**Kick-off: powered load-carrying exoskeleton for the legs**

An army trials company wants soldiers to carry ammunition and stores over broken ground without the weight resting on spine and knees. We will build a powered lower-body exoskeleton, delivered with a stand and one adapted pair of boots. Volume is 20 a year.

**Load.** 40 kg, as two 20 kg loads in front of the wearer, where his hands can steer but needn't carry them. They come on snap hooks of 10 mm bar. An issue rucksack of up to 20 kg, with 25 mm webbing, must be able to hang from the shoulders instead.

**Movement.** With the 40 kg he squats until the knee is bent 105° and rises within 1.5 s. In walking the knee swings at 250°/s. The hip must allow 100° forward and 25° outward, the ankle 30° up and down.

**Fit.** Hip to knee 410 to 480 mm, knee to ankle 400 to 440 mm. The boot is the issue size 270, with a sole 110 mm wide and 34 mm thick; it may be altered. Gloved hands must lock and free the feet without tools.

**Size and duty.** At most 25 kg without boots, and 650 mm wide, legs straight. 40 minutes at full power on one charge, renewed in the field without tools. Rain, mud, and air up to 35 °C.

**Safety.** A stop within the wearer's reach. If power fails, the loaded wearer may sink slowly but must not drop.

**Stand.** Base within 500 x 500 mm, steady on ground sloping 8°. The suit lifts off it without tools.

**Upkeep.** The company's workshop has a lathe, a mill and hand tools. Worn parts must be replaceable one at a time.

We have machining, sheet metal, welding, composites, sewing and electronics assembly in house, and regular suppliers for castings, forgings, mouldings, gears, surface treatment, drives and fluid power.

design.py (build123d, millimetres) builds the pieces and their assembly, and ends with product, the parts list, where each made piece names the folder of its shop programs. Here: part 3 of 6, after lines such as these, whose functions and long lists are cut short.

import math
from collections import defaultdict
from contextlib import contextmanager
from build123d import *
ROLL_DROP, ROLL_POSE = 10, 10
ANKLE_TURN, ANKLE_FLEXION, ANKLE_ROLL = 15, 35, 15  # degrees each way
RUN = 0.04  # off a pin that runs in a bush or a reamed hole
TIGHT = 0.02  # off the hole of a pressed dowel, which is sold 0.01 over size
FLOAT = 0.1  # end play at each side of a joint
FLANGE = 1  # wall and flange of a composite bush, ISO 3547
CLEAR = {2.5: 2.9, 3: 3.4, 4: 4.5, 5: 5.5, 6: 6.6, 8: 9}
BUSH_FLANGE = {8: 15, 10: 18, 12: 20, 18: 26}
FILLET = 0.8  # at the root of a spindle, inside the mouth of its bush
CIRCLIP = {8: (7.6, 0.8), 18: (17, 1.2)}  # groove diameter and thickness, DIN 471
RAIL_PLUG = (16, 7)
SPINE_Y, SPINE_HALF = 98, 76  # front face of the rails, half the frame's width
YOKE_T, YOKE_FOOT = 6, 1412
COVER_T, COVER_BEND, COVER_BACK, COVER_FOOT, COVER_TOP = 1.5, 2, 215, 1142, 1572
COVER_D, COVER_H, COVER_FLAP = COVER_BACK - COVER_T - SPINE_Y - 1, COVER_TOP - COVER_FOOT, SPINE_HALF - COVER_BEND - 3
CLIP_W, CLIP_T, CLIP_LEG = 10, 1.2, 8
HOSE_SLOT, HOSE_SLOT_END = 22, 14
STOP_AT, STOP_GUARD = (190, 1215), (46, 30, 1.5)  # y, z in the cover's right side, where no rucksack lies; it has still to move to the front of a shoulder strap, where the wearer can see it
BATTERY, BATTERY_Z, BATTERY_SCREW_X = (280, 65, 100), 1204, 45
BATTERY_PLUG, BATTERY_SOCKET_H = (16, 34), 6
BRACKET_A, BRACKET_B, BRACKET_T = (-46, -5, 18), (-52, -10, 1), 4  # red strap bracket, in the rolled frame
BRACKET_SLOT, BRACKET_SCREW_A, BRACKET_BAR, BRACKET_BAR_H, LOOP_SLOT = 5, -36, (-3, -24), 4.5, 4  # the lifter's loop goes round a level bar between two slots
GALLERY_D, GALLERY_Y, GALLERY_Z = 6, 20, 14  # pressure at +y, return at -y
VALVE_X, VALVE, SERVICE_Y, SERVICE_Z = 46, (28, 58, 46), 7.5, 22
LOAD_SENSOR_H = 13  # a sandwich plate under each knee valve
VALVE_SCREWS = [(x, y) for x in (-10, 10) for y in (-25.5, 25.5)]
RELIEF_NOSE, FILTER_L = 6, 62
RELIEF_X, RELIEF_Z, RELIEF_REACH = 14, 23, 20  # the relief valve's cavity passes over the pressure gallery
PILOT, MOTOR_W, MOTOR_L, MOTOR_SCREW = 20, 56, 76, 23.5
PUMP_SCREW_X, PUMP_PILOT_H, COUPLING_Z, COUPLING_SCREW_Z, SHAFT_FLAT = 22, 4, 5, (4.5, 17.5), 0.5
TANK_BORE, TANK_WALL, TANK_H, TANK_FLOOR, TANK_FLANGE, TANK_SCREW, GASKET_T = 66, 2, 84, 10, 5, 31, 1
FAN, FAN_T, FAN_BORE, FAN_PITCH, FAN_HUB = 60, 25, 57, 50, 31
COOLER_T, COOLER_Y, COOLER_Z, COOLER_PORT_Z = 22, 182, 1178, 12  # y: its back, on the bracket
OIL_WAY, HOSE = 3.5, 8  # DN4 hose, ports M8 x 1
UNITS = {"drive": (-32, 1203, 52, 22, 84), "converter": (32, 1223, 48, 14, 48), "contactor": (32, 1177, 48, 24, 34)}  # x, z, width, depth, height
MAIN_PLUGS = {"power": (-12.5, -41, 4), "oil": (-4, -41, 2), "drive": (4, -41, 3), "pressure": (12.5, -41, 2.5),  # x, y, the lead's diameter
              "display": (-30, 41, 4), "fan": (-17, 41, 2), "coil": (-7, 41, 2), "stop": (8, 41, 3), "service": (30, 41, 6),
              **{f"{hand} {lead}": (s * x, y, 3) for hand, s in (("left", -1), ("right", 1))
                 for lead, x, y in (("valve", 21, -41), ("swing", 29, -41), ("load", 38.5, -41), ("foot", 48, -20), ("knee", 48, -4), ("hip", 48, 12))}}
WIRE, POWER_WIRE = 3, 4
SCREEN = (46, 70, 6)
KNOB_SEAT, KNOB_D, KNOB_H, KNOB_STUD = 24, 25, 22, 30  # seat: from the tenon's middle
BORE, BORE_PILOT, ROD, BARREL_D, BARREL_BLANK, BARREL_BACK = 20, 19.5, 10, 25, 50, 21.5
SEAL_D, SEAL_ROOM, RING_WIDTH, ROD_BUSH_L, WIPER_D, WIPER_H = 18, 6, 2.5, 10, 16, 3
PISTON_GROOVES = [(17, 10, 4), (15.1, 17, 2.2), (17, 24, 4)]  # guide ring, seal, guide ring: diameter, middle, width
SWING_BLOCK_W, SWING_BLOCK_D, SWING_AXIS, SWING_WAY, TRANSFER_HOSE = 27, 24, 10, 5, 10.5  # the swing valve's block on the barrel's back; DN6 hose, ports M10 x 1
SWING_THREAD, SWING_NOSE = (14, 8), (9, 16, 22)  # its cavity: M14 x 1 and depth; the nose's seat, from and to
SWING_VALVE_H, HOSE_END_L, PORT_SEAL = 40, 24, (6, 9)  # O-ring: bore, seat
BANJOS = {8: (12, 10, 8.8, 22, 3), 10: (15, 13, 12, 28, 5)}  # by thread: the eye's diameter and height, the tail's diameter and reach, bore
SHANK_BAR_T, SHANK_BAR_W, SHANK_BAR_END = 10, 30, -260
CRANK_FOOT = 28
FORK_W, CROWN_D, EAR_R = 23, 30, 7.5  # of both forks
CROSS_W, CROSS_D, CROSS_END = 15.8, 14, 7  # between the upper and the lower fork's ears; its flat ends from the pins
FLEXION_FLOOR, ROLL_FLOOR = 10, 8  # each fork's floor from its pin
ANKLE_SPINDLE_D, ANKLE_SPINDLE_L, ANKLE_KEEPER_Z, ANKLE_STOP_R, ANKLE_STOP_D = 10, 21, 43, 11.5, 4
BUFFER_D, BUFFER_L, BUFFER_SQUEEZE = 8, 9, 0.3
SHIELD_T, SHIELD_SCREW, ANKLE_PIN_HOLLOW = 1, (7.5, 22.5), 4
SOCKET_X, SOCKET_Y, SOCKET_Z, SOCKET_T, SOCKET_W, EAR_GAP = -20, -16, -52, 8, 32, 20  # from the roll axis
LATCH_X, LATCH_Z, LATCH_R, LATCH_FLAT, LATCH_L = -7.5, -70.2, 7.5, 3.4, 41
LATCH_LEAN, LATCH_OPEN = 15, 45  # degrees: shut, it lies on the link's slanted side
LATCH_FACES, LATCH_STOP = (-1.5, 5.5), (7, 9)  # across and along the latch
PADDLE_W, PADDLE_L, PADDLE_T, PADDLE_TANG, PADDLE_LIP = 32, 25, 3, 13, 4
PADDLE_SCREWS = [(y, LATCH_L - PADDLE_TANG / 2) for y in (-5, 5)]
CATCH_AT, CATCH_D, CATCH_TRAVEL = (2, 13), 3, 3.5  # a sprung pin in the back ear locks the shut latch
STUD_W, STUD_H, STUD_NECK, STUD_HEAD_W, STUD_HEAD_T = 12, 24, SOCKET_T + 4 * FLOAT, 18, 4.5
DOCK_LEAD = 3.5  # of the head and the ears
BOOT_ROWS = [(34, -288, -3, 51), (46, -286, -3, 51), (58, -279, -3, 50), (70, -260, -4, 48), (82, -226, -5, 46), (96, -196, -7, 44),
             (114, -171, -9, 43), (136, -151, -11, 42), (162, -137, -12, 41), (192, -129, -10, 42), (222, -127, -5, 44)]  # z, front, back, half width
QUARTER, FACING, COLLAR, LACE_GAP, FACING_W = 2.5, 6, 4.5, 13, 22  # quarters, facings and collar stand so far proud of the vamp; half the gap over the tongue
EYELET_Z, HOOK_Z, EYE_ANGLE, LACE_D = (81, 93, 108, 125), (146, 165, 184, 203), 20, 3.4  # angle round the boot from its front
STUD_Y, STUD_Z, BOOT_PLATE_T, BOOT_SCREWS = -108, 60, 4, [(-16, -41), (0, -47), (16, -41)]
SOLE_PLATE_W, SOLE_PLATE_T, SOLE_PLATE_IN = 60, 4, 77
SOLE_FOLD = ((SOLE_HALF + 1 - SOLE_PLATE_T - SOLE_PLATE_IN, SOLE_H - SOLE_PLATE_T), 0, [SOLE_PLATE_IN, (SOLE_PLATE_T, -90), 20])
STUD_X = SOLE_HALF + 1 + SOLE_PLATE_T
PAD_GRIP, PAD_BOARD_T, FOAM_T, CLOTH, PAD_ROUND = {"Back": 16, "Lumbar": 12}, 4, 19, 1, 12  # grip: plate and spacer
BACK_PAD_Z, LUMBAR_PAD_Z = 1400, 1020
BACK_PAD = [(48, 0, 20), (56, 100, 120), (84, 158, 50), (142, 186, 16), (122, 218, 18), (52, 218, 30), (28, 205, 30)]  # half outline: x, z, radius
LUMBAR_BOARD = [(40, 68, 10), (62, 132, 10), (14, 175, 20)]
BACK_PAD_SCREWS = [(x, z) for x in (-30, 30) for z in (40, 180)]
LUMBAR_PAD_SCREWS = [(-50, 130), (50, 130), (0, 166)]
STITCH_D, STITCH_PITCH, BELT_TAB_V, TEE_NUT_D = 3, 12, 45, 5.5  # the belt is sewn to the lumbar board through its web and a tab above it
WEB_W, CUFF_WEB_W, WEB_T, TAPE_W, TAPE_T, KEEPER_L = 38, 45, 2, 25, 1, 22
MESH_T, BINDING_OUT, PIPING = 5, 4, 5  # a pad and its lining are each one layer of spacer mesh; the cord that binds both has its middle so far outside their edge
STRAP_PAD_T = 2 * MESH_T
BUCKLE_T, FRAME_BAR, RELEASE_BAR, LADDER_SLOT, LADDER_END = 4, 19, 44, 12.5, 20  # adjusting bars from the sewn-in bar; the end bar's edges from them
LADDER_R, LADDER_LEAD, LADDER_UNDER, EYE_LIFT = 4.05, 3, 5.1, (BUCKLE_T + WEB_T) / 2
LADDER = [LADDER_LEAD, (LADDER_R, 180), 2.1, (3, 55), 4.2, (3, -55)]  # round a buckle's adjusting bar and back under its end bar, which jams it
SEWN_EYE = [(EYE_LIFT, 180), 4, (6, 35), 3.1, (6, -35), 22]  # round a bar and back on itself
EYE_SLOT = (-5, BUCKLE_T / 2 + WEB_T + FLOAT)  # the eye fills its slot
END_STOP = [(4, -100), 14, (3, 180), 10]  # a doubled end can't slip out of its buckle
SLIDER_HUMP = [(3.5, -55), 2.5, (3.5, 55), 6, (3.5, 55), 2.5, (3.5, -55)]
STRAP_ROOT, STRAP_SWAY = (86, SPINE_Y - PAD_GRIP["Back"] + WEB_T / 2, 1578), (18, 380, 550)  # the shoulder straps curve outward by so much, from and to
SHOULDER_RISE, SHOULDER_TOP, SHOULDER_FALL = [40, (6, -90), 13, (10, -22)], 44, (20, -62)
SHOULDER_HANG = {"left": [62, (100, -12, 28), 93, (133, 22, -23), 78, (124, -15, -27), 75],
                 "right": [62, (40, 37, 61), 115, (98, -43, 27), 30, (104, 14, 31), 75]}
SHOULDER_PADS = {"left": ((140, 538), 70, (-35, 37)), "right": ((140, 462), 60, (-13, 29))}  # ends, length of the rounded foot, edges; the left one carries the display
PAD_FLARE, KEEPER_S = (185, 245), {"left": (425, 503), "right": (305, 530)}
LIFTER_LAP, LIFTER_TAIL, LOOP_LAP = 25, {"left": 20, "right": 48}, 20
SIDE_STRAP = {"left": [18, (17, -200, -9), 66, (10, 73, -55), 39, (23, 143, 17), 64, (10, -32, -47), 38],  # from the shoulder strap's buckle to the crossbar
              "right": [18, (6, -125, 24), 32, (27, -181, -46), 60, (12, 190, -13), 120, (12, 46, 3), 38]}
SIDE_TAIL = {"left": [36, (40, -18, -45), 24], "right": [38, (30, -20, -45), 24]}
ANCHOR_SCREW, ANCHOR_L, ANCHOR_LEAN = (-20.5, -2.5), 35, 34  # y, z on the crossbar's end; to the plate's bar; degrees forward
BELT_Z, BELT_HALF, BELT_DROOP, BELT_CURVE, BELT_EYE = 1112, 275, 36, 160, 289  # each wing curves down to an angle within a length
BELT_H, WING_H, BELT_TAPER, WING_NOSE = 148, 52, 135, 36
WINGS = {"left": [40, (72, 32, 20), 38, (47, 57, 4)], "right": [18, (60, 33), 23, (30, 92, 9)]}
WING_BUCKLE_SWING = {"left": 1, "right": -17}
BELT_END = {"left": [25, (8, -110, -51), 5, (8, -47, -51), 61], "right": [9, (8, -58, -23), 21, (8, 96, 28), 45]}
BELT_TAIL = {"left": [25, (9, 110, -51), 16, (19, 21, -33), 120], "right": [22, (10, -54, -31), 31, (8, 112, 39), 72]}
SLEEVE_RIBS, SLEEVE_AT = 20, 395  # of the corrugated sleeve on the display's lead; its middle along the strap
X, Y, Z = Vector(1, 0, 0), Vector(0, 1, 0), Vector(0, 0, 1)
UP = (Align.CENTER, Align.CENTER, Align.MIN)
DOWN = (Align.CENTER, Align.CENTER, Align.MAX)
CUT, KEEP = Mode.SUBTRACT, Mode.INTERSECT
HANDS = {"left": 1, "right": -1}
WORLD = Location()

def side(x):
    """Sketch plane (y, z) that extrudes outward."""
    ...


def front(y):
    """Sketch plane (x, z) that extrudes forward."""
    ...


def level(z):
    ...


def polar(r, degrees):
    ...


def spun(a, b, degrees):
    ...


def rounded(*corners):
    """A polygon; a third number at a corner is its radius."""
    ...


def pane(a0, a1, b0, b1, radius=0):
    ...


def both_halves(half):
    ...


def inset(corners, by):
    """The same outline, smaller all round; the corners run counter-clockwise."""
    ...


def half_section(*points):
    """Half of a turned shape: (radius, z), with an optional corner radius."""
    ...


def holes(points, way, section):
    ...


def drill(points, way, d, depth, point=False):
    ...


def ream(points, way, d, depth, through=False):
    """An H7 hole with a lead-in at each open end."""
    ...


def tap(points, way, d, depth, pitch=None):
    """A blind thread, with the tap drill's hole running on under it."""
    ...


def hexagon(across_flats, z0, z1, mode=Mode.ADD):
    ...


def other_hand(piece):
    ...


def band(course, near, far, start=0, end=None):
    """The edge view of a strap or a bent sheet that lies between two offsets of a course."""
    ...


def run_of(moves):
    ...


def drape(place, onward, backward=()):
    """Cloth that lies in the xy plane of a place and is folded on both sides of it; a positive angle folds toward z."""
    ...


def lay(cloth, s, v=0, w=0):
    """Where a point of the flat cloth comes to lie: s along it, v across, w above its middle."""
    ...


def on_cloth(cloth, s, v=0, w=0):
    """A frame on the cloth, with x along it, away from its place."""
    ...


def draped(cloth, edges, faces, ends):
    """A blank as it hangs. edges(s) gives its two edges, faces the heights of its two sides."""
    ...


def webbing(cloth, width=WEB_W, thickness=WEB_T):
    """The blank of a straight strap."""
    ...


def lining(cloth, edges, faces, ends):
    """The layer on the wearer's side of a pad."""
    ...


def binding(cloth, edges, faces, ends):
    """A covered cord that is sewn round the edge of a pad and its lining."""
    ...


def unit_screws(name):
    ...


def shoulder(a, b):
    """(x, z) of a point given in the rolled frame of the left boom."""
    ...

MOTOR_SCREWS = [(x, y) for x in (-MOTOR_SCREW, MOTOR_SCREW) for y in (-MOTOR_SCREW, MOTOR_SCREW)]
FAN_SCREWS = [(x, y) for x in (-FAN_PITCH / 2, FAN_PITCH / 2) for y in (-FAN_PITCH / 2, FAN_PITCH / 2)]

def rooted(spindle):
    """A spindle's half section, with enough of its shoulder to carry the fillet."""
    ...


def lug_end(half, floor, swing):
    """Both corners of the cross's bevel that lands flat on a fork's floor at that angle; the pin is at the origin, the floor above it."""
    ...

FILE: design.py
def ankle_spindle():
    r, seat = (ANKLE_SPINDLE_D - RUN) / 2, CRANK_FOOT - FLANGE
    top = seat + ANKLE_SPINDLE_L
    return [(r, seat, FILLET), (r, ANKLE_KEEPER_Z - 2.3), (3.5, ANKLE_KEEPER_Z - 2.3), (3.5, ANKLE_KEEPER_Z + 1.7), (r, ANKLE_KEEPER_Z + 1.7), (r, top - 0.6), (r - 0.6, top), (0, top)]

def make_ankle_spindle():
    """The upper fork of the ankle, with the spindle that it turns on."""
    seat, half = CRANK_FOOT - FLANGE, CROWN_D / 2
    with BuildPart() as spindle:
        with BuildSketch(side(-FORK_W / 2)):
            add(rounded(*both_halves([(*polar(EAR_R, -32),), (half, FLEXION_FLOOR), (half, seat)])))
            Circle(EAR_R)
        extrude(amount=FORK_W)
        with Locations((0, 0, FLEXION_FLOOR)):
            Box(CROSS_W + 2 * FLOAT, CROWN_D, 30, align=DOWN, mode=CUT)
        revolve(rooted(ankle_spindle()), Axis.Z)
        ream([(-FORK_W / 2, 0, 0)], X, 8, FORK_W, through=True)
        ream([(0, s * ANKLE_STOP_R, seat) for s in (-1, 1)], -Z, ANKLE_STOP_D - TIGHT, 4)
        drill([(0, 0, CROSS_END)], Z, BUFFER_D + 0.2, BUFFER_L - BUFFER_SQUEEZE)
        tap([(s * SHIELD_SCREW[0], -half, SHIELD_SCREW[1]) for s in (-1, 1)], Y, 2.5, 5)
    return spindle.part


def make_ankle_cross():
    """Lies open between the two forks, and both pins run in it; its bevels are the stops."""
    with BuildPart() as cross:
        with BuildSketch(side(-CROSS_W / 2)):
            add(rounded(*both_halves([(CROSS_D / 2, -ROLL_DROP - CROSS_END), (CROSS_D / 2, 0, 2), (FORK_W / 2, 0, 1), *lug_end(FORK_W / 2, FLEXION_FLOOR, ANKLE_FLEXION)])))
        extrude(amount=CROSS_W)
        with BuildSketch(front(FORK_W / 2)):
            add(rounded(*both_halves([(CROSS_W / 2, CROSS_END), *[(x, -ROLL_DROP - z) for x, z in lug_end(CROSS_W / 2, ROLL_FLOOR, ANKLE_ROLL)]])))
        extrude(amount=FORK_W, mode=KEEP)
        ream([(-CROSS_W / 2, 0, 0)], X, 8, CROSS_W, through=True)
        ream([(0, -CROSS_D / 2, -ROLL_DROP)], Y, 8, CROSS_D, through=True)
    return cross.part


def make_ankle_shield():
    with BuildPart() as shield:
        with BuildSketch(front(0)):
            add(pane(-FORK_W / 2, FORK_W / 2, FLEXION_FLOOR + 1, CRANK_FOOT - FLANGE, 1.5))
            with Locations([(s * SHIELD_SCREW[0], SHIELD_SCREW[1]) for s in (-1, 1)]):
                Circle(CLEAR[2.5] / 2, mode=CUT)
        extrude(amount=SHIELD_T)
    return shield.part


def on_latch(across, run, swing=0):
    """(x, z) from the roll axis of a point of the latch, when that is open by swing."""
    x, z = spun(across, run, -LATCH_LEAN - swing)
    return LATCH_X + x, LATCH_Z + z


def make_foot_link_left():
    """The lower fork of the ankle, which drops over the boot's stud; the origin is on the roll axis."""
    inner, foot = SOCKET_X - SOCKET_T / 2, LATCH_Z - 6.5
    y0, y1, ear, half = SOCKET_Y - SOCKET_W / 2, SOCKET_Y + SOCKET_W / 2, EAR_GAP / 2, FORK_W / 2
    (catch_x, catch_z), (stop_x, stop_z) = on_latch(*CATCH_AT), on_latch(*LATCH_STOP, LATCH_OPEN)
    with BuildPart() as link:
        with BuildSketch(front(half)):
            add(rounded((EAR_R, EAR_R, EAR_R - 0.5), (-EAR_R, EAR_R, EAR_R - 0.5), (-EAR_R, -5, 12), (inner, -38, 12), (inner, foot + 8), (inner + 2.5, foot, 1), (8, foot, 4), (8, LATCH_Z + 2, 6),
                        (catch_x + 6, catch_z + 4, 6), (*on_latch(LATCH_FACES[0], 23), 5.5), (*on_latch(LATCH_FACES[0], 63), 12)))
        extrude(amount=half - y0)
        with BuildSketch(side(inner)):
            add(rounded((-half, 10), (-half, -12, 12), (y0, -32, 12), (y0, foot), (y1, foot), (y1, -38, 12), (half, -18, 12), (half, 10)))
        extrude(amount=50, mode=KEEP)
        with Locations((0, 0, -ROLL_FLOOR)):
            Box(40, CROSS_D + 2 * FLOAT, 30, align=UP, mode=CUT)
        with BuildSketch(side(SOCKET_X + SOCKET_T / 2)):  # room for the stud's head and the latch
            add(pane(SOCKET_Y - ear, SOCKET_Y + ear, foot - 10, SOCKET_Z + STUD_H / 2 + DOCK_LEAD + 1, 4.5))
            add(rounded((SOCKET_Y - ear - DOCK_LEAD, foot), (SOCKET_Y + ear + DOCK_LEAD, foot), (SOCKET_Y, foot + ear + DOCK_LEAD)))
        extrude(amount=40, mode=CUT)
        with BuildSketch(side(inner)):
            add(pane(SOCKET_Y - STUD_W / 2 - FLOAT, SOCKET_Y + STUD_W / 2 + FLOAT, foot - 10, SOCKET_Z + STUD_H / 2, STUD_W / 2))
            add(rounded((SOCKET_Y - ear, foot), (SOCKET_Y + ear, foot), (SOCKET_Y, foot + 16)))  # leads the stud in
        extrude(amount=SOCKET_T, mode=CUT)
        ream([(0, -half, 0)], Y, 8, FORK_W, through=True)
        drill([(0, 0, -CROSS_END)], -Z, BUFFER_D + 0.2, BUFFER_L - BUFFER_SQUEEZE)
        ream([(LATCH_X, y0, LATCH_Z)], Y, 4 - TIGHT, SOCKET_W, through=True)
        ream([(stop_x, y0, stop_z)], Y, 3 - TIGHT, SOCKET_W, through=True)
        drill([(catch_x, y1, catch_z)], -Y, 6, SOCKET_W / 2)  # M6
    return link.part


def make_foot_link_right():
    return other_hand(make_foot_link_left())


LATCH_W = EAR_GAP - 0.7  # the rest is the wave washer's


def make_latch_link():
    """Drawn upright. Its hub is a cam: it lifts the stud's head by its ramp and ends on dead centre; swung open, its flat lets the stud drop out."""
    near, far = LATCH_FACES
    flat, heel = 180 + LATCH_LEAN + LATCH_OPEN, math.degrees(math.acos(LATCH_FLAT / LATCH_R))
    with BuildPart() as link:
        with BuildSketch(front(LATCH_W / 2)):
            with BuildLine():
                rim = CenterArc((0, 0), LATCH_R, flat + heel - 360, 270 - heel)
                cam = CenterArc(polar(LATCH_R - LATCH_FLAT, flat - 90), LATCH_FLAT, flat - 90, 90)
                Line(cam @ 1, rim @ 0)
            make_face()
            add(rounded((near, 0), (far, 0), (far, LATCH_L), (near, LATCH_L, 1)))
        extrude(amount=LATCH_W)
        ream([(0, -LATCH_W / 2, 0)], Y, 4.03, LATCH_W, through=True)
        drill([(CATCH_AT[0], -LATCH_W / 2, CATCH_AT[1])], Y, CATCH_D + 0.2, LATCH_W)
        drill([(near, y, z) for y, z in PADDLE_SCREWS], X, 3, far - near)  # M3
    return link.part


def make_latch_paddle():
    """Its tang is screwed on the latch link. The blade is dished for a gloved finger, and has a lip and a hole for a pull cord."""
    seat, root, tip = LATCH_FACES[1], LATCH_L + 2 * FLOAT, LATCH_L + PADDLE_L
    face, back, half = seat - 4, seat + PADDLE_T, PADDLE_W / 2
    with BuildPart() as paddle:
        with BuildSketch(side(face)):
            add(rounded(*both_halves([(LATCH_W / 2, LATCH_L - PADDLE_TANG, 3), (LATCH_W / 2, root - 4, 6), (half, root + 2, 5), (half, tip, 4)])))
        extrude(amount=back + PADDLE_LIP - face)
        with BuildSketch(front(half)):
            add([pane(face, seat, 0, root), pane(back, back + PADDLE_LIP, 0, tip - PADDLE_T)])
        extrude(amount=PADDLE_W, mode=CUT)
        with BuildSketch(side(face)):
            add(pane(2.5 - half, half - 2.5, root + 3.5, tip - 2.5, 4))
        extrude(amount=2, mode=CUT)
        drill([(face, 0, (root + tip) / 2)], X, 4, back - face)
        drill([(seat, y, z) for y, z in PADDLE_SCREWS], X, CLEAR[3], PADDLE_T)
    return paddle.part


def make_boot_stud():
    """Screwed to the sole plate, with the stud along +x. The head has a lead-in on top, and a ramp below for the latch's cam."""
    near, far = BOOT_PLATE_T + STUD_NECK, BOOT_PLATE_T + STUD_NECK + STUD_HEAD_T
    ramp = LATCH_Z - SOCKET_Z + (LATCH_R + FLOAT) * math.sqrt(2) + SOCKET_X + STUD_NECK / 2 + STUD_HEAD_T - LATCH_X
    low, high = ramp - DOCK_LEAD, STUD_H / 2 + DOCK_LEAD
    with BuildPart() as stud:
        with BuildSketch(side(near)):
            add(pane(-STUD_HEAD_W / 2, STUD_HEAD_W / 2, low, high, 3))
        extrude(amount=STUD_HEAD_T)
        with BuildSketch(front(STUD_HEAD_W)):
            add(rounded((near, low), (far - DOCK_LEAD, low), (far, ramp), (far, high), (near + DOCK_LEAD, high), (near, STUD_H / 2)))
        extrude(amount=2 * STUD_HEAD_W, mode=KEEP)
        with BuildSketch(side(BOOT_PLATE_T)):
            SlotOverall(STUD_H, STUD_W, rotation=90)
        extrude(amount=STUD_NECK)
        with BuildSketch(side(0)):
            add(rounded(*both_halves([(25, -54, 6), (25, -28, 10), (12, 20, 11)])))
        extrude(amount=BOOT_PLATE_T)
        drill([(0, y, z) for y, z in BOOT_SCREWS], X, CLEAR[5], BOOT_PLATE_T)
    return stud.part


def make_sole_plate():
    """Lies across the midsole, under the wearer's arch, and carries the stud on its turned-down end."""
    with BuildPart() as plate:
        with BuildSketch(front(SOLE_PLATE_W / 2)):
            add(band(SOLE_FOLD, 0, SOLE_PLATE_T))
        extrude(amount=SOLE_PLATE_W)
        drill([(STUD_X, y, STUD_Z + z) for y, z in BOOT_SCREWS], -X, 5, SOLE_PLATE_T)  # M5
    return plate.part


# ---------------------------------------------------------------- pads and harness

def pad_body(half, by, z0, z1, radius=0):
    with BuildPart() as body:
        with BuildSketch(level(z0)):
            add(rounded(*inset(both_halves(half), by)))
        extrude(amount=z1 - z0)
        if radius:
            fillet(body.faces().sort_by(Axis.Z)[-1].edges(), radius)
    return body.part


def pad_board(half, screws, windows):
    with BuildPart() as board:
        add(pad_body(half, CLOTH, 0, PAD_BOARD_T))
        with BuildSketch():
            add([pane(*window, 10) for window in windows])
        extrude(amount=PAD_BOARD_T, mode=CUT)
        drill([(x, y, 0) for x, y in screws], Z, 4, PAD_BOARD_T)  # M4
    return board.part


def pad_foam(half):
    return pad_body(half, CLOTH, PAD_BOARD_T, PAD_BOARD_T + FOAM_T, PAD_ROUND)


def pad_cover(half):
    with BuildPart() as cover:
        add(pad_body(half, 0, 0, PAD_BOARD_T + FOAM_T + CLOTH, PAD_ROUND + CLOTH))
        add(pad_body(half, CLOTH, -1, PAD_BOARD_T + FOAM_T, PAD_ROUND), mode=CUT)
    return cover.part


def make_back_board():
    return pad_board(BACK_PAD, BACK_PAD_SCREWS, [(-36, 36, 54, 106), (-42, 42, 116, 166)])


def make_back_foam():
    return pad_foam(BACK_PAD)


def make_back_cover():
    return pad_cover(BACK_PAD)


def make_lumbar_board():
    rows = [BELT_Z - LUMBAR_PAD_Z + v + k * STITCH_PITCH for v in (0, BELT_TAB_V) for k in (-1, 0, 1)]
    with BuildPart() as board:
        add(pad_body(LUMBAR_BOARD, 0, 0, PAD_BOARD_T))
        drill([(x, y, 0) for x, y in LUMBAR_PAD_SCREWS], Z, TEE_NUT_D, PAD_BOARD_T)
        drill([(s * STITCH_PITCH / 2, y, 0) for s in (-1, 1) for y in rows], Z, STITCH_D, PAD_BOARD_T)
    return board.part


def piping(half):
    """A cord that is sewn into the seam round the pad's face."""
    lean = PAD_ROUND + CLOTH - PIPING / 2
    high = PAD_BOARD_T + FOAM_T - PAD_ROUND + math.sqrt((lean + PIPING) ** 2 - lean ** 2)
    path = (Pos(0, 0, high) * rounded(*inset(both_halves(half), PIPING / 2))).outer_wire()
    with BuildPart() as cord:
        with BuildSketch(Plane(path @ 0, z_dir=path % 0)):
            Circle(PIPING / 2)
        sweep(path=path)
    return cord.part


def make_back_piping():
    return piping(BACK_PAD)


def tongue_end(s, ends, noses):
    """The share of its width that a pad keeps toward its ends, which are rounded over those lengths."""
    return math.prod(math.sqrt(1 - max(1 - (abs(s - end) + 0.5) / nose, 0) ** 2) for end, nose in zip(ends, noses))


def eased(s, start, end):
    share = min(max((s - start) / (end - start), 0), 1)
    return share ** 2 * (3 - 2 * share)


def shoulder_moves(hand):
    return [*SHOULDER_RISE, SHOULDER_TOP, SHOULDER_FALL, *SHOULDER_HANG[hand]]


def shoulder_cloth(hand):
    """Up behind the back pad, over the shoulder and down the chest to its buckle."""
    return drape(facing(WORLD, (HANDS[hand] * STRAP_ROOT[0], *STRAP_ROOT[1:]), Y, Z), shoulder_moves(hand) + SEWN_EYE)


def strap_sway(hand, s):
    return HANDS[hand] * STRAP_SWAY[0] * eased(s, *STRAP_SWAY[1:])


def on_strap(hand, s, lift=WEB_T / 2, v=0):
    return on_cloth(shoulder_cloth(hand), s, strap_sway(hand, s) + v, lift)


def shoulder_strap(hand):
    cloth, _, faces, ends = webbing(shoulder_cloth(hand))
    return cloth, lambda s: [strap_sway(hand, s) + way * WEB_W / 2 for way in (-1, 1)], faces, ends


def shoulder_pad(hand):
    """It starts as narrow as its strap, beside the neck."""
    ends, foot, sides = SHOULDER_PADS[hand]
    neck = (WEB_W - STRAP_PAD_T) / 2 - BINDING_OUT
    edges = lambda s: [strap_sway(hand, s) + (way * neck + (full - way * neck) * eased(s, *PAD_FLARE)) * tongue_end(s, ends, (neck, foot)) for way, full in zip((-1, 1), sides)]
    return shoulder_cloth(hand), edges, (-WEB_T / 2 - MESH_T, -WEB_T / 2), ends


def make_shoulder_strap(hand):
    return draped(*shoulder_strap(hand))


def make_shoulder_pad(hand):
    return draped(*shoulder_pad(hand))


def make_pad_lining(hand):
    return draped(*lining(*shoulder_pad(hand)))


def make_pad_binding(hand):
    return binding(*shoulder_pad(hand))


def laced(buckle, bar, loaded, tail):
    """Webbing in a buckle's ladder: the loaded leg lies under the tail, and jams it under a pull."""
    return drape(buckle * Pos(bar + LADDER_LEAD, 0, -LADDER_UNDER), loaded, LADDER + tail)


def lifter_buckle(hand):
    return on_strap(hand, run_of(SHOULDER_RISE) + 1, WEB_T + LADDER_UNDER, HANDS[hand] * (shoulder(*BRACKET_BAR)[0] - STRAP_ROOT[0]))


def lifter_strap(hand):
    """It is sewn on the shoulder strap; its tail comes back from the buckle, goes through a slider and hangs down the chest."""
    (radius, angle), (hang, (curve, turn, skew), *_), lift = SHOULDER_FALL, SHOULDER_HANG[hand], WEB_T + LADDER_UNDER - EYE_LIFT
    top = SHOULDER_TOP - 1 - FRAME_BAR - LADDER_LEAD
    hang += HANDS[hand] * (STRAP_ROOT[0] - shoulder(*BRACKET_BAR)[0]) * math.tan(math.radians(skew))
    tail = [top + lay(drape(WORLD, LADDER), run_of(LADDER)).X, (radius + lift, -angle), 2.1, *SLIDER_HUMP, hang - 2.1 - lay(drape(WORLD, SLIDER_HUMP), run_of(SLIDER_HUMP)).X,
            (curve - math.copysign(lift, turn), -turn, skew), LIFTER_TAIL[hand]]
    return webbing(laced(lifter_buckle(hand), FRAME_BAR, [top, (radius + WEB_T, angle), LIFTER_LAP], tail), TAPE_W)


def make_lifter_strap(hand):
    return draped(*lifter_strap(hand))


def lifter_loop():
    """A closed loop of tape round the red bracket's bar and the buckle's, lapped and sewn on top."""
    bar = Vector(0, SPINE_Y - YOKE_T - BRACKET_T / 2, shoulder(*BRACKET_BAR)[1])
    span = bar - Vector(0, *tuple(lifter_buckle("left").position)[1:])
    near = round(math.hypot(BRACKET_T, BRACKET_BAR_H) + TAPE_T) / 2
    far, back = near + TAPE_T / 2 + 0.03, span.normalized()
    long, down = span.length - far + (TAPE_T + BUCKLE_T + FLOAT) / 2, back.cross(X)
    leg = (long + LOOP_LAP) / 2
    return webbing(drape(facing(WORLD, bar - down * near - back * leg, down, back), [leg, (near, 180), long, (far, 180), leg]), TAPE_W, TAPE_T)


def make_lifter_loop():
    return draped(*lifter_loop())


def chest_buckle(hand):
    return on_strap(hand, run_of(shoulder_moves(hand)), EYE_LIFT)


def side_strap(hand):
    return webbing(laced(chest_buckle(hand), FRAME_BAR if hand == "left" else RELEASE_BAR, SIDE_STRAP[hand] + SEWN_EYE, SIDE_TAIL[hand] + END_STOP))


def make_side_strap(hand):
    return draped(*side_strap(hand))


def belt_line(s):
    """The belt's middle line and its slope."""
    slope = math.tan(math.radians(BELT_DROOP)) * min(abs(s) / BELT_CURVE, 1)
    return -slope * (abs(s) - min(abs(s), BELT_CURVE) / 2), slope


def belt_cloth():
    """Dished round the small of the back; each wing hangs forward and ends in an eye."""
    drop, slope = belt_line(BELT_EYE)
    eye = [(move[0], -move[1], -BELT_DROOP) if isinstance(move, tuple) else move * math.hypot(1, slope) for move in SEWN_EYE]
    wings = [[*moves, BELT_EYE - drop * slope - run_of(moves), *eye] for moves in WINGS.values()]
    return drape(facing(WORLD, (0, SPINE_Y - PAD_GRIP["Lumbar"] - PAD_BOARD_T - WEB_T / 2, BELT_Z), -Y, X), *wings)


def belt_pad():
    ends = (-BELT_HALF, BELT_HALF)

    def edges(s):
        (middle, slope), share = belt_line(s), tongue_end(s, ends, (WING_NOSE, WING_NOSE))
        high = WING_H + (BELT_H - WING_H) * math.exp(-abs(s / BELT_TAPER) ** 3)
        return [middle + high / 2 * (way * share + slope * (1 - share ** 2) / 2) for way in (-1, 1)]

    return belt_cloth(), edges, (WEB_T / 2, WEB_T / 2 + MESH_T), ends


def belt_web():
    """Runs round the pad's outside from buckle to buckle, and carries the belt's pull."""
    end = BELT_EYE + run_of(SEWN_EYE) * math.cos(math.radians(BELT_DROOP))
    return belt_cloth(), lambda s: [belt_line(s)[0] + way * WEB_W / 2 * math.hypot(1, belt_line(s)[1]) for way in (-1, 1)], (-WEB_T / 2, WEB_T / 2), (-end, end)


def make_belt_pad():
    return draped(*belt_pad())


def make_belt_lining():
    return draped(*lining(*belt_pad()))


def make_belt_binding():
    return binding(*belt_pad())


def make_belt_web():
    return draped(*belt_web())


def wing_buckle(hand):
    s = HANDS[hand]
    return on_cloth(belt_cloth(), s * BELT_EYE, belt_line(BELT_EYE)[0], -EYE_LIFT) * Rot(0, 0, -s * BELT_DROOP) * Rot(180, -WING_BUCKLE_SWING[hand], 0)


def belt_end(hand):
    """Carries one half of the belt's buckle; pulling its tail tightens the belt."""
    return webbing(laced(wing_buckle(hand), FRAME_BAR, BELT_END[hand] + SEWN_EYE, BELT_TAIL[hand] + END_STOP))


def make_belt_end(hand):
    return draped(*belt_end(hand))


def make_strap_keeper():
    with BuildPart() as keeper:
        with BuildSketch():
            RectangleRounded(KEEPER_L, WEB_W + 4, 1)
        extrude(amount=WEB_T)
    return keeper.part


# ---------------------------------------------------------------- bought parts

CAP_HEAD = {3: (5.5, 2.5), 4: (7, 3), 5: (8.5, 4), 6: (10, 5)}  # ISO 4762: head, key
BUTTON_HEAD = {2.5: (4.7, 1.4, 1.5), 3: (5.7, 1.65, 2), 4: (7.6, 2.2, 2.5), 5: (9.5, 2.75, 3), 6: (10.5, 3.3, 4)}  # ISO 7380: head, height, key
LOCK_NUT = {4: (7, 3.2, 5), 5: (8, 4.7, 6.2), 6: (10, 5.2, 7)}  # ISO 10511: flats, hexagon, height


def shank(d, length):
    tip = min(0.12 * d, 0.6)
    return [(d / 2, 0), (d / 2, tip - length), (d / 2 - tip, -length), (0, -length)]


def lathe_part(*section):
    with BuildPart() as part:
        revolve(half_section(*section), Axis.Z)
    return part.part


def make_cap_screw(d, length):
    head, key = CAP_HEAD[d]
    with BuildPart() as screw:
        revolve(half_section((0, d), (head / 2 - d / 10, d), (head / 2, 0.9 * d), (head / 2, 0), *shank(d, length)), Axis.Z)
        hexagon(key, 0.45 * d, d, CUT)
    return screw.part


def make_button_screw(d, length):
    head, high, key = BUTTON_HEAD[d]
    with BuildPart() as screw:
        revolve(half_section((0, high), (0.34 * head, high, 0.9 * high), (head / 2, 0.15 * high), (head / 2, 0), *shank(d, length)), Axis.Z)
        hexagon(key, 0.35 * high, high, CUT)
    return screw.part


def make_tapping_screw():
    with BuildPart() as screw:
        revolve(half_section((0, 2.2), (2.8, 2.2, 1.2), (2.8, 0), *shank(2.9, 9.5)), Axis.Z)
        with Locations(Pos(0, 0, 2.2), Pos(0, 0, 2.2) * Rot(0, 0, 90)):
            Box(3, 0.7, 2.6, mode=CUT)
    return screw.part


def make_thumb_screw():
    with BuildPart() as screw:
        revolve(half_section((0, 5), (11.4, 5), (12, 4.4), (12, 0.6), (11.4, 0), *shank(6, 12)), Axis.Z)
        with PolarLocations(12, 24):
            Box(0.8, 0.8, 12, rotation=(0, 0, 45), mode=CUT)
    return screw.part


def make_star_knob():
    r = KNOB_D / 2
    with BuildPart() as knob:
        revolve(half_section((0, KNOB_H), (r, KNOB_H, 3), (r, KNOB_H - 10, 1.5), (6, KNOB_H - 12), (6, 0), *shank(6, KNOB_STUD)), Axis.Z)
        with Locations((0, 0, KNOB_H)), PolarLocations(r + 1, 6):
            Cylinder(3.8, 13, align=DOWN, mode=CUT)
    return knob.part


def make_lock_nut(d):
    flats, high, total = LOCK_NUT[d]
    with BuildPart() as nut:
        hexagon(flats, 0, high)
        Cylinder(0.46 * flats, total, align=UP)
        drill([(0, 0, 0)], Z, d, total)
    return nut.part


def make_tee_nut():
    return lathe_part((2, FLOAT - PAD_BOARD_T), (TEE_NUT_D / 2, FLOAT - PAD_BOARD_T), (TEE_NUT_D / 2, 0), (7, 0), (7, 1), (2, 1))


def make_clinch_nut():
    return lathe_part((2, -0.9), (2.7, -0.9), (2.7, 0), (3.95, 0), (3.95, 2), (2, 2))


def make_dowel(d, length):
    return lathe_part((0, 0), (0.4 * d, 0), (d / 2, d / 10), (d / 2, length - d / 10), (0.4 * d, length), (0, length))


def make_spring_anchor():
    """The origin lies in its neck."""
    return lathe_part((0, 2.6), (1.6, 2.6), (2, 2.2), (2, 0.8), (1.4, 0.8), (1.4, -0.8), (2, -0.8), (2, -13), (1.6, -13.4), (0, -13.4))


def make_ring(bore, outside, high):
    return lathe_part((bore / 2, 0), (outside / 2, 0), (outside / 2, high), (bore / 2, high))


def make_flanged_bush(d, length):
    r, out = d / 2, d / 2 + FLANGE
    return lathe_part((r, FLANGE, 0.9), (r, FLANGE - length), (out - 0.2, FLANGE - length), (out, FLANGE + 0.6 - length), (out, 0), (BUSH_FLANGE[d] / 2, 0), (BUSH_FLANGE[d] / 2, FLANGE))


def make_plain_bush(d, length):
    r, out = d / 2, d / 2 + FLANGE
    return lathe_part((r + 0.2, 0), (out - 0.2, 0), (out, 0.6), (out, length - 0.6), (out - 0.2, length), (r + 0.2, length), (r, length - 0.2), (r, 0.2))


def make_circlip(d):
    groove, thick = CIRCLIP[d]
    with BuildPart() as ring:
        with BuildSketch():
            with Locations((0, 0.3)):
                Circle(groove / 2 + max(1.3, d / 9))
            add(pane(-3.3, 3.3, -groove / 2 - 2.8, -groove / 4, 1))
            Circle(groove / 2, mode=CUT)
            add(pane(-0.9, 0.9, -d, 0), mode=CUT)
            with Locations([(x, -groove / 2 - 1.5) for x in (-2.1, 2.1)]):
                Circle(0.6, mode=CUT)
        extrude(amount=thick)
    return ring.part


def make_o_ring(bore, cord):
    with BuildPart() as ring:
        Torus((bore + cord) / 2, cord / 2)
    return ring.part


def make_rod_seal():
    """Its lips are drawn free; rod and housing close them."""
    return lathe_part((7, 2.75), (6, 5), (5.1, 5), (4.65, 4.4), (4.65, 3.6), (5.1, 1.6), (5.1, 0), (9, 0), (9, 1.6), (9.35, 3.6), (9.35, 4.4), (8.9, 5), (8, 5))


def make_rod_wiper():
    """Its lip is drawn free."""
    return lathe_part((5.6, 0), (WIPER_D / 2 + 0.05, 0), (WIPER_D / 2 + 0.05, WIPER_H), (6.2, WIPER_H), (5.3, 4.5), (4.75, 4.3), (5.6, 2))


def make_piston_seal():
    """Its face is drawn free; the bore closes it."""
    groove, _, wide = PISTON_GROOVES[1]
    return lathe_part((groove / 2, FLOAT - wide / 2), (BORE / 2 - 0.1, FLOAT - wide / 2), (BORE / 2 + 0.35, -0.4), (BORE / 2 + 0.35, 0.4), (BORE / 2 - 0.1, wide / 2 - FLOAT), (groove / 2, wide / 2 - FLOAT))


def make_guide_ring():
    groove, _, wide = PISTON_GROOVES[0]
    with BuildPart() as ring:
        Cylinder((BORE - RUN) / 2, wide - FLOAT)
        Cylinder(groove / 2, wide, mode=CUT)
        Box(BORE, 1, wide, align=(Align.MIN, Align.CENTER, Align.CENTER), mode=CUT)
    return ring.part


def make_plug(d, length):
    return lathe_part((0, 0), (d / 2, 0), (d / 2, length), (0, length))


def make_grommet(hole, bore, wall):
    r, seat, lip = bore / 2, hole / 2, hole / 6
    return lathe_part((r, 2, 0.4), (seat + lip, 2, 0.8), (seat + lip, 0), (seat, 0), (seat, -wall), (seat + 0.75 * lip, -wall), (seat + 0.75 * lip, -wall - 0.5), (seat - 0.2, -wall - 2), (r, -wall - 2, 0.4))


def hose_slot(margin=0):
    """Open toward the front of the pack cover's floor."""
    return pane(-HOSE_SLOT / 2 - margin, HOSE_SLOT / 2 + margin, -COVER_D - 20, margin - HOSE_SLOT_END, HOSE_SLOT / 2 - 1 + margin)


def make_edge_trim():
    with BuildPart() as trim:
        with BuildSketch(level(-1.2)):
            add(hose_slot(2.5))
            add(hose_slot(-1.2), mode=CUT)
            add(pane(-HOSE_SLOT, HOSE_SLOT, -70, 0), mode=KEEP)
        extrude(amount=COVER_T + 2.4)
        with BuildSketch():
            add(hose_slot(4))
            add(hose_slot(), mode=CUT)
        extrude(amount=COVER_T, mode=CUT)
    return trim.part


def in_clip(d):
    """(x, z) of a P-clip's cable, from its screw."""
    return d / 2 + CLIP_LEG, d / 2 + CLIP_T


def make_p_clip(d):
    """The cable runs along y, beside the screw."""
    with BuildPart() as clip:
        with BuildSketch(front(CLIP_W / 2)):
            add(pane(-CLIP_W / 2, in_clip(d)[0], 0, 2 * CLIP_T))
            with Locations(in_clip(d)):
                Circle(d / 2 + CLIP_T)
                Circle(d / 2, mode=CUT)
        extrude(amount=CLIP_W)
        drill([(0, 0, 0)], Z, 4.4, 2 * CLIP_T)
    return clip.part


def make_cable_wrap():
    with BuildPart() as wrap:
        with BuildSketch():
            add(pane(-SHANK_BAR_T / 2 - WIRE - 2, SHANK_BAR_T / 2 + 1, -SHANK_BAR_W / 2 - 1, SHANK_BAR_W / 2 + 1, 1))
            add(pane(-SHANK_BAR_T / 2, SHANK_BAR_T / 2, -SHANK_BAR_W / 2, SHANK_BAR_W / 2), mode=CUT)
            add(pane(-SHANK_BAR_T / 2 - WIRE - 1, 0, -SHANK_BAR_W / 2, SHANK_BAR_W / 2), mode=CUT)
        extrude(amount=16)
    return wrap.part


def make_lead_plug(d, length):
    """The lead enters at z = 0; the key lies in the mouth."""
    r = d / 2
    with BuildPart() as plug:
        revolve(half_section((0, 0), (0.55 * r, 0), (r, 0.35 * length), (r, 0.75 * length), (0.75 * r, 0.75 * length), (0.75 * r, length), (0.55 * r, length), (0.55 * r, 0.8 * length), (0, 0.8 * length)), Axis.Z)
        with Locations((0.55 * r, 0, 0.8 * length)):
            Box(0.3 * r, 0.3 * r, 0.18 * length, align=UP)
    return plug.part


def make_lead_sleeve():
    with BuildPart() as sleeve:
        add(make_ring(MAIN_PLUGS["display"][2], 8, SLEEVE_RIBS * 4))
        with Locations([(0, 0, 4 * k + 2) for k in range(SLEEVE_RIBS)]):
            Torus(4, 1.5)
    return sleeve.part


def make_motor_case():
    with BuildPart() as case:
        with BuildSketch():
            RectangleRounded(MOTOR_W, MOTOR_W, 4)
            with Locations(MOTOR_SCREWS):
                Circle(CLEAR[4] / 2, mode=CUT)
        extrude(amount=5)
        revolve(half_section((0, -2), ((PILOT - RUN) / 2, -2), ((PILOT - RUN) / 2, 0), (MOTOR_W / 2 - 1, 0), (MOTOR_W / 2 - 1, MOTOR_L, 3), (0, MOTOR_L)), Axis.Z)
        with Locations((0, MOTOR_W / 2, MOTOR_L - 16)):  # socket for phases and Hall sensors
            Box(20, 10, 14)
        holes([(0, 0, -2)], Z, [(0, 0), (4.02, 0), (4.02, 14), (14.5, 14), (14.5, MOTOR_L - 12), (4.02, MOTOR_L - 12), (4.02, MOTOR_L - 2), (0, MOTOR_L - 2)])
    return case.part


def flatted(shaft, r, z0, z1):
    """The shaft with a flat for the coupling's set screw."""
    with BuildPart() as part:
        add(shaft)
        with BuildSketch(level(z0)):
            add(pane(-r, r, r - SHAFT_FLAT, r + 1))
        extrude(amount=z1 - z0, mode=CUT)
    return part.part


def make_motor_rotor():
    return flatted(lathe_part((0, -14), (4, -14), (4, 12.1), (14, 12.1), (14, MOTOR_L - 14.1), (4, MOTOR_L - 14.1), (4, MOTOR_L - 4.5), (0, MOTOR_L - 4.5)), 4, -14, -4)


def make_coupling():
    with BuildPart() as coupling:
        revolve(half_section((3, 0), (8, 0), (8, 9), (7, 9), (7, 13), (8, 13), (8, 22), (4, 22), (4, 12), (0, 12), (0, 10), (3, 10)), Axis.Z)
        drill([(0, 0, z) for z in COUPLING_SCREW_Z], Y, 3, 9)
    return coupling.part


def make_set_screw(d, length):
    with BuildPart() as screw:
        revolve(half_section((0, 0), *shank(d, length)), Axis.Z)
        hexagon(d / 2, -0.53 * d, 0, CUT)
    return screw.part

def make_pump_body():
    with BuildPart() as pump:
        with BuildSketch():
            add(pane(-16, 16, -13, 27, 10))
        extrude(amount=-42)
        with BuildSketch():
            SlotCenterToCenter(2 * PUMP_SCREW_X, 10)
        extrude(amount=-7)
        Cylinder((PILOT - RUN) / 2, PUMP_PILOT_H, align=UP)
        drill([(s * PUMP_SCREW_X, 0, 0) for s in (-1, 1)], -Z, CLEAR[4], 7)
        drill([(0, GALLERY_Y, 0)], -Z, OIL_WAY + 1, 22)  # outlet, with its check valve
        drill([(0, 12, -42)], Z, 8, 20)  # inlet
        holes([(0, 0, 0)], -Z, [(0, -PUMP_PILOT_H), (3.02, -PUMP_PILOT_H), (3.02, 16), (8, 16), (8, 26), (3.02, 26), (3.02, 34), (0, 34)])
    return pump.part


def make_pump_shaft():
    return flatted(lathe_part((0, 14), (3, 14), (3, -16.1), (7.9, -16.1), (7.9, -25.9), (3, -25.9), (3, -33), (0, -33)), 3, 6, 14)


def valve_plate(high):
    """The valves' common outline, with their four ports and four screw holes."""
    with BuildPart() as plate:
        with BuildSketch():
            RectangleRounded(*VALVE[:2], 2)
            with Locations(VALVE_SCREWS):
                Circle(CLEAR[3] / 2, mode=CUT)
            with Locations([(0, y) for y in (-GALLERY_Y, -SERVICE_Y, SERVICE_Y, GALLERY_Y)]):
                Circle(OIL_WAY / 2, mode=CUT)
        extrude(amount=high)
    return plate.part


def make_load_sensor():
    with BuildPart() as sensor:
        add(valve_plate(LOAD_SENSOR_H))
        with Locations(Plane((0, VALVE[1] / 2, LOAD_SENSOR_H / 2), z_dir=Y)):
            Cylinder(4, 8, align=UP)
    return sensor.part


def make_knee_valve():
    w, long, high = VALVE
    with BuildPart() as valve:
        with BuildSketch():
            RectangleRounded(w, long, 2)
            with Locations(VALVE_SCREWS):
                Circle(CLEAR[3] / 2, mode=CUT)
        extrude(amount=6)
        Box(w - 2, 44, 24, align=UP)
        Cylinder(w / 2 - 1.5, high, align=UP)
        with Locations((0, w / 2, high - 9)):
            Box(12, 10, 10)
        drill([(0, y, 0) for y in (-GALLERY_Y, -SERVICE_Y, SERVICE_Y, GALLERY_Y)], Z, OIL_WAY, 10)
    return valve.part


def ported(thread, reach, flats, body, bore=0):
    """A part that screws into an oil port: thread down, hexagon, then its body's half section."""
    with BuildPart() as part:
        revolve(half_section((0, body[-1][1]), *reversed(body), (body[0][0], 0), *shank(thread, reach)), Axis.Z)
        hexagon(flats, 0, 5)
        if bore:
            drill([(0, 0, -reach)], Z, bore, reach + body[-1][1])
    return part.part


def make_oil_filter():
    return ported(8, 6, 14, [(7, 5), (7, FILTER_L - 18), (4.6, FILTER_L - 16), (4.6, FILTER_L)], OIL_WAY)


def make_accumulator():
    return ported(8, 6, 14, [(5, 5), (5, 26), (11, 32), (11, 112), (4, 116), (4, 124)])


def make_pressure_sensor():
    return ported(10, 9, 17, [(6.5, 5), (6.5, 20), (4, 20), (4, 24)])


def make_relief_valve():
    """Pressure on the nose lifts its poppet, and the oil leaves by the side holes, between the nose's O-ring and the thread."""
    with BuildPart() as valve:
        add(ported(10, 9, 17, [(6, 5), (6, 18), (3, 18), (3, 24)]))
        Cylinder((RELIEF_NOSE - RUN) / 2, RELIEF_REACH, align=DOWN)
        drill([(0, 0, -RELIEF_REACH)], Z, 3, 6)  # inlet
        drill([(0, -RELIEF_NOSE / 2, -11.5)], Y, 2.5, RELIEF_NOSE)  # outlets
    return valve.part


def make_swing_valve():
    """A cartridge with its coil on top; the lead leaves the coil's end."""
    nose, _, floor = SWING_NOSE
    with BuildPart() as valve:
        add(ported(SWING_THREAD[0], SWING_THREAD[1] - 1.5, 17, [(10, 5), (10, SWING_VALVE_H - 5), (5, SWING_VALVE_H - 5), (5, SWING_VALVE_H)]))
        Cylinder((nose - RUN) / 2, floor - 1, align=DOWN)
    return valve.part


def make_hose_end():
    return ported(10, 5, 14, [(6.5, 5), (6.5, HOSE_END_L)], SWING_WAY)


def make_thermistor():
    return ported(4, 5, 7, [(2.5, 5), (2.5, 10)])


def make_oil_cooler():
    """Air passes along z; its back, with the fan's four threads, lies on z = 0."""
    with BuildPart() as cooler:
        with BuildSketch():
            RectangleRounded(FAN, FAN, 2)
            with GridLocations(0, 6, 1, 9):  # finned air ways between the flat tubes
                Rectangle(FAN - 20, 4, mode=CUT)
        extrude(amount=-COOLER_T)
        drill([(x, y, 0) for x, y in FAN_SCREWS], -Z, 4, 9)
        for s in (-1, 1):
            drill([(s * FAN / 2, COOLER_PORT_Z, -COOLER_T / 2)], X * -s, 8, 7)
    return cooler.part


def make_fan_frame():
    """Its inlet lies on z = 0."""
    with BuildPart() as frame:
        with BuildSketch():
            RectangleRounded(FAN, FAN, 4)
            Circle(FAN_BORE / 2, mode=CUT)
            with Locations(FAN_SCREWS):
                Circle(4.3 / 2, mode=CUT)
        extrude(amount=FAN_T)
        with BuildSketch(level(FAN_T)):  # motor base and struts
            Circle(FAN_HUB / 2)
            with PolarLocations((FAN_HUB + FAN_BORE) / 4, 3, 90):
                Rectangle((FAN_BORE - FAN_HUB) / 2 + 2, 4)
        extrude(amount=-3)
        with Locations((0, 0, FAN_T)):
            Cylinder(4, FAN_T - 6, align=DOWN)
    return frame.part


def make_fan_rotor():
    top = FAN_T - 3 - FLOAT
    with BuildPart() as rotor:
        Cylinder(FAN_HUB / 2, top, align=UP)
        with Locations((0, 0, top / 2)), PolarLocations(FAN_BORE / 2 - 9, 7):
            Box(14, 20, 1, rotation=(50, 0, 0))
        drill([(0, 0, top)], -Z, 8 + RUN, top - 6 + FLOAT)
    return rotor.part


def make_bladder():
    """Stands on the tank's floor and is charged through its stud. It keeps 1.5 to 3 bar on the oil, so that a swinging knee never sucks."""
    r, high = TANK_BORE / 2 - 2, 28
    with BuildPart() as bladder:
        revolve(half_section((1, -6), (4, -6), (4, 0), (r, 0, 6), (r, high, 8), (0, high), (0, high - 1), (r - 1, high - 1, 7), (r - 1, 1, 5), (1, 1)), Axis.Z)
    return bladder.part


def make_banjo(thread):
    """Bolt along z; the hose leaves along x."""
    eye, high, tail, reach, bore = BANJOS[thread]
    with BuildPart() as banjo:
        revolve(half_section((0, high), (eye / 2, high), (eye / 2, 0), *shank(thread, 5)), Axis.Z)
        hexagon(eye - 2, high, high + 3)
        with BuildSketch(side(0)):
            with Locations((0, high / 2)):
                Circle(tail / 2)
        extrude(amount=reach)
        drill([(0, 0, -5)], Z, bore, 6 + high / 2)
        drill([(reach, 0, high / 2)], -X, bore, reach)
    return banjo.part


def make_unit(name):
    """A potted module on its base plate, with its terminals on top."""
    x, z, w, deep, h = UNITS[name]
    with BuildPart() as unit:
        with BuildSketch():
            RectangleRounded(w, h, 2)
            with Locations([(a - x, b - z) for a, b in unit_screws(name)]):
                Circle(CLEAR[3] / 2, mode=CUT)
        extrude(amount=3)
        with BuildSketch():
            RectangleRounded(w - 16, h - 2, 2)
        extrude(amount=deep - 5)
        Box(w - 20, 9, deep, align=UP)
    return unit.part


def make_battery():
    w, deep, high = BATTERY
    with BuildPart() as battery:
        Box(w, deep, high, align=UP)
        fillet(battery.edges(), 3)
        for s in (-1, 1):  # ribbed end caps
            with Locations([(s * w / 2, y, high / 2) for y in (-16, 0, 16)]):
                Box(4, 8, high - 24, mode=CUT)
        with Locations((0, 0, high)):
            Cylinder(BATTERY_PLUG[0] / 2, BATTERY_SOCKET_H, align=UP)
        drill([(0, 0, high + BATTERY_SOCKET_H)], -Z, 0.75 * BATTERY_PLUG[0], 0.25 * BATTERY_PLUG[1])  # socket
        drill([(x, 0, 0) for x in (-BATTERY_SCREW_X, BATTERY_SCREW_X)], Z, 6, 13)
    return battery.part


def make_stop_body():
    with BuildPart() as body:
        revolve(half_section((6.7, 5), (10, 5, 1.2), (10, 0), (8, 0), (8, -9.5), (0, -9.5), (0, 0.2), (6.7, 0.2)), Axis.Z)
    return body.part


def make_stop_guard():
    """A cup round the head, notched above and below for the fingers that twist it free."""
    d, high, wall = STOP_GUARD
    with BuildPart() as guard:
        revolve(half_section((8.1, 0), (d / 2, 0), (d / 2, high), (d / 2 - 2, high), (d / 2 - 2, wall), (8.1, wall)), Axis.Z)
        with BuildSketch(front(d / 2)):
            add(pane(-11, 11, high - 16, high + 10, 6))
        extrude(amount=d, mode=CUT)
    return guard.part


def make_stop_head():
    return lathe_part((0, 4.2), (6.6, 4.2), (6.6, 13), (15, 13, 1.5), (15, 27, 7), (0, 27))


def make_stop_nut():
    with BuildPart() as nut:
        add(Pos(0, 0, -6) * make_ring(16, 20, 4))
        with PolarLocations(10, 12):
            Cylinder(1, 14, mode=CUT)
    return nut.part


def make_stop_contacts():
    with BuildPart() as contacts:
        with Locations((0, 0, -9.5)):
            Box(20, 20, 6, align=DOWN)
            Box(17, 18, 18.5, align=DOWN)
        with Locations((0, 0, -28)), GridLocations(8.8, 13, 2, 2):
            Box(2.8, 0.5, 6, align=DOWN)
    return contacts.part


def make_catch_body():
    """Screws in up to its hexagon, which lies on z = 0."""
    with BuildPart() as body:
        revolve(half_section((0, 0), *shank(6, 5.5)), Axis.Z)
        hexagon(8, 0, 7)
        drill([(0, 0, -5.5)], Z, CATCH_D + RUN, 12.5)
    return body.part


def make_catch_pin():
    r, tip = CATCH_D / 2, -(SOCKET_W - EAR_GAP) / 2 - CATCH_TRAVEL + 0.5
    return lathe_part((0, tip), (r - 0.3, tip), (r, tip + 0.3), (r, 7), (4, 7), (4, 10), (6, 12), (6, 16, 1.5), (0, 16))


def make_rail_plug():
    r, deep = RAIL_PLUG[0] / 2, RAIL_PLUG[1] - 1
    return lathe_part((0, 1.2), (r + 1.5, 1.2, 1), (r + 1.5, 0), (r + 0.02, 0), (r + 0.02, 1 - deep), (r - 0.5, -deep), (r - 1.2, -deep), (r - 1.2, 0), (0, 0))


def make_screen():
    with BuildPart() as screen:
        with BuildSketch():
            RectangleRounded(*SCREEN[:2], 1)
        extrude(amount=-SCREEN[2])
    return screen.part


def make_slider():
    with BuildPart() as slider:
        with BuildSketch():
            RectangleRounded(30, TAPE_W + 9, 4)
            with GridLocations(14, 0, 2, 1):
                RectangleRounded(8, TAPE_W + 2, 1, mode=CUT)
        extrude(amount=3)
        fillet(slider.faces().sort_by(Axis.Z)[-1].outer_wire().edges(), 1)
    return slider.part


def buckle_frame(half, width, windows, adjusting_bar=None):
    """A flat frame along x with rounded edges. The round bar at x = 0 is sewn into a strap's eye."""
    inside = width / 2 + 0.5
    with BuildPart() as frame:
        with BuildSketch():
            add(rounded(*half, *[(x, -y, *radius) for x, y, *radius in reversed(half)]))
            add([pane(*window, -inside, inside) for window in windows], mode=CUT)
        extrude(amount=BUCKLE_T / 2, both=True)
        fillet(frame.edges().filter_by(Plane.XY), 1)
        with BuildSketch(front(0)):
            Circle(BUCKLE_T / 2 - 0.02)
            if adjusting_bar:
                with Locations((adjusting_bar, LADDER_R - LADDER_UNDER)):
                    Circle(LADDER_R - WEB_T / 2 - 0.02)
        extrude(amount=inside + 1.5, both=True)
    return frame.part


def make_lifter_buckle():
    half = TAPE_W / 2 + 5
    return buckle_frame([(-4, half, 2), (FRAME_BAR + LADDER_END, half, 7)], TAPE_W, [(-5, FRAME_BAR + LADDER_SLOT)], FRAME_BAR)


def make_frame_buckle():
    half = WEB_W / 2 + 5.5
    return buckle_frame([(-6, half + 4, 2), (6, half + 4, 2), (8, half, 2), (FRAME_BAR + LADDER_END + 2, half, 14)], WEB_W, [(-7, FRAME_BAR + LADDER_SLOT)], FRAME_BAR)


def make_release_buckle():
    """A waisted housing; the prongs of its other half show in the waist, where two fingers release it."""
    half = WEB_W / 2 + 4
    with BuildPart() as buckle:
        add(buckle_frame([(-4, half, 1.5), (10, half, 4), (15, 16, 4), (23, 19, 8), (31, 15, 2), (33, half, 3), (RELEASE_BAR + LADDER_END, half, 9)], WEB_W,
                         [(-5, 6), (RELEASE_BAR - 6.5, RELEASE_BAR + LADDER_SLOT)], RELEASE_BAR))
        with BuildPart() as housing:
            with BuildSketch():
                add(pane(7.5, 35.5, 1.5 - half, half - 1.5, 3))
                with Locations((22, half + 2), (22, -half - 2)):
                    SlotOverall(26, 16, rotation=90, mode=CUT)
            extrude(amount=6, both=True)
            with BuildSketch(side(0)):
                Ellipse(half + 4, 5.8)
            extrude(amount=RELEASE_BAR, mode=KEEP)
            with Locations((32, 0, 0)):  # where the halves part
                Box(0.6, 2 * half, 12, mode=CUT)
    return buckle.part


def make_anchor_plate():
    half = WEB_W / 2 + 3.5
    with BuildPart() as plate:
        add(buckle_frame([(-4, half, 1.5), (9, half, 5), (ANCHOR_L + 5, 2.5, 4)], WEB_W, [EYE_SLOT]))
        drill([(ANCHOR_L, 0, -BUCKLE_T / 2)], Z, CLEAR[4], BUCKLE_T)
    return plate.part


def make_buckle_tongue():
    half = WEB_W / 2 + 4
    with BuildPart() as tongue:
        add(buckle_frame([(-4, half, 1.5), (11, half, 4), (17, 13, 6), (40, 11, 8)], WEB_W, [EYE_SLOT]))
        extrude(pane(18, 34, -5.5, 5.5, 3), amount=BUCKLE_T, both=True, mode=CUT)
    return tongue.part


def make_buckle_socket():
    half = WEB_W / 2 + 4
    with BuildPart() as housing:
        with BuildSketch():
            add(pane(9, 52, -17, 17, 5))
        extrude(amount=BUCKLE_T + 0.5, both=True)
        fillet(housing.edges().filter_by(Plane.XY), 1.5)
        add(buckle_frame([(-4, half, 1.5), (11, half, 4), (17, 14, 2)], WEB_W, [EYE_SLOT]))
        extrude(pane(22, 53, -13.3, 13.3), amount=BUCKLE_T / 2 + 0.2, both=True, mode=CUT)  # the tongue clicks in here
    return housing.part


def make_web_clip():
    """Its two fingers pinch a strap's tail, or the tail rolled up."""
    with BuildPart() as clip:
        with BuildSketch(side(0)):
            RectangleRounded(WEB_W + 7, WEB_T + 3, 2)
            Rectangle(WEB_W + 2, WEB_T - 0.2, mode=CUT)
            add(pane(-5, 5, -WEB_T - 1, 0), mode=CUT)
        extrude(amount=7, both=True)
    return clip.part


def boot_row(z):
    low, high = next(pair for pair in zip(BOOT_ROWS, BOOT_ROWS[1:]) if z <= pair[1][0] or pair[1] is BOOT_ROWS[-1])
    return [a + (b - a) * (z - low[0]) / (high[0] - low[0]) for a, b in zip(low, high)][1:]


def boot_point(z, angle, grow=0):
    (toe, heel, half), (c, s) = boot_row(z), polar(1, angle)
    full = lambda v: math.copysign(abs(v) ** 0.75, v)
    return Vector((half + grow) * full(c) * (1 - 0.07 * s), (toe + heel) / 2 + ((heel - toe) / 2 + grow) * full(s), z)


def boot_section(z, grow=0):
    return Wire([Edge.make_spline([boot_point(z, angle, grow) for angle in range(0, 360, 20)], periodic=True, parameters=list(range(19)))])


def boot_shape(z0, z1, grow=0):
    return Solid.make_loft([boot_section(z0 + (z1 - z0) * k / 15, grow) for k in range(16)])


def on_facing(s, z):
    """A frame on a facing's outside, with x up along it; s = 0 lies over the tongue."""
    angle = 270 + s * EYE_ANGLE
    up, around = (boot_point(z + a, angle + b, FACING) - boot_point(z - a, angle - b, FACING) for a, b in ((4, 0), (0, 4)))
    return Plane(boot_point(z, angle, FACING) + Z * FACING / 2, x_dir=up, z_dir=around.cross(up)).location
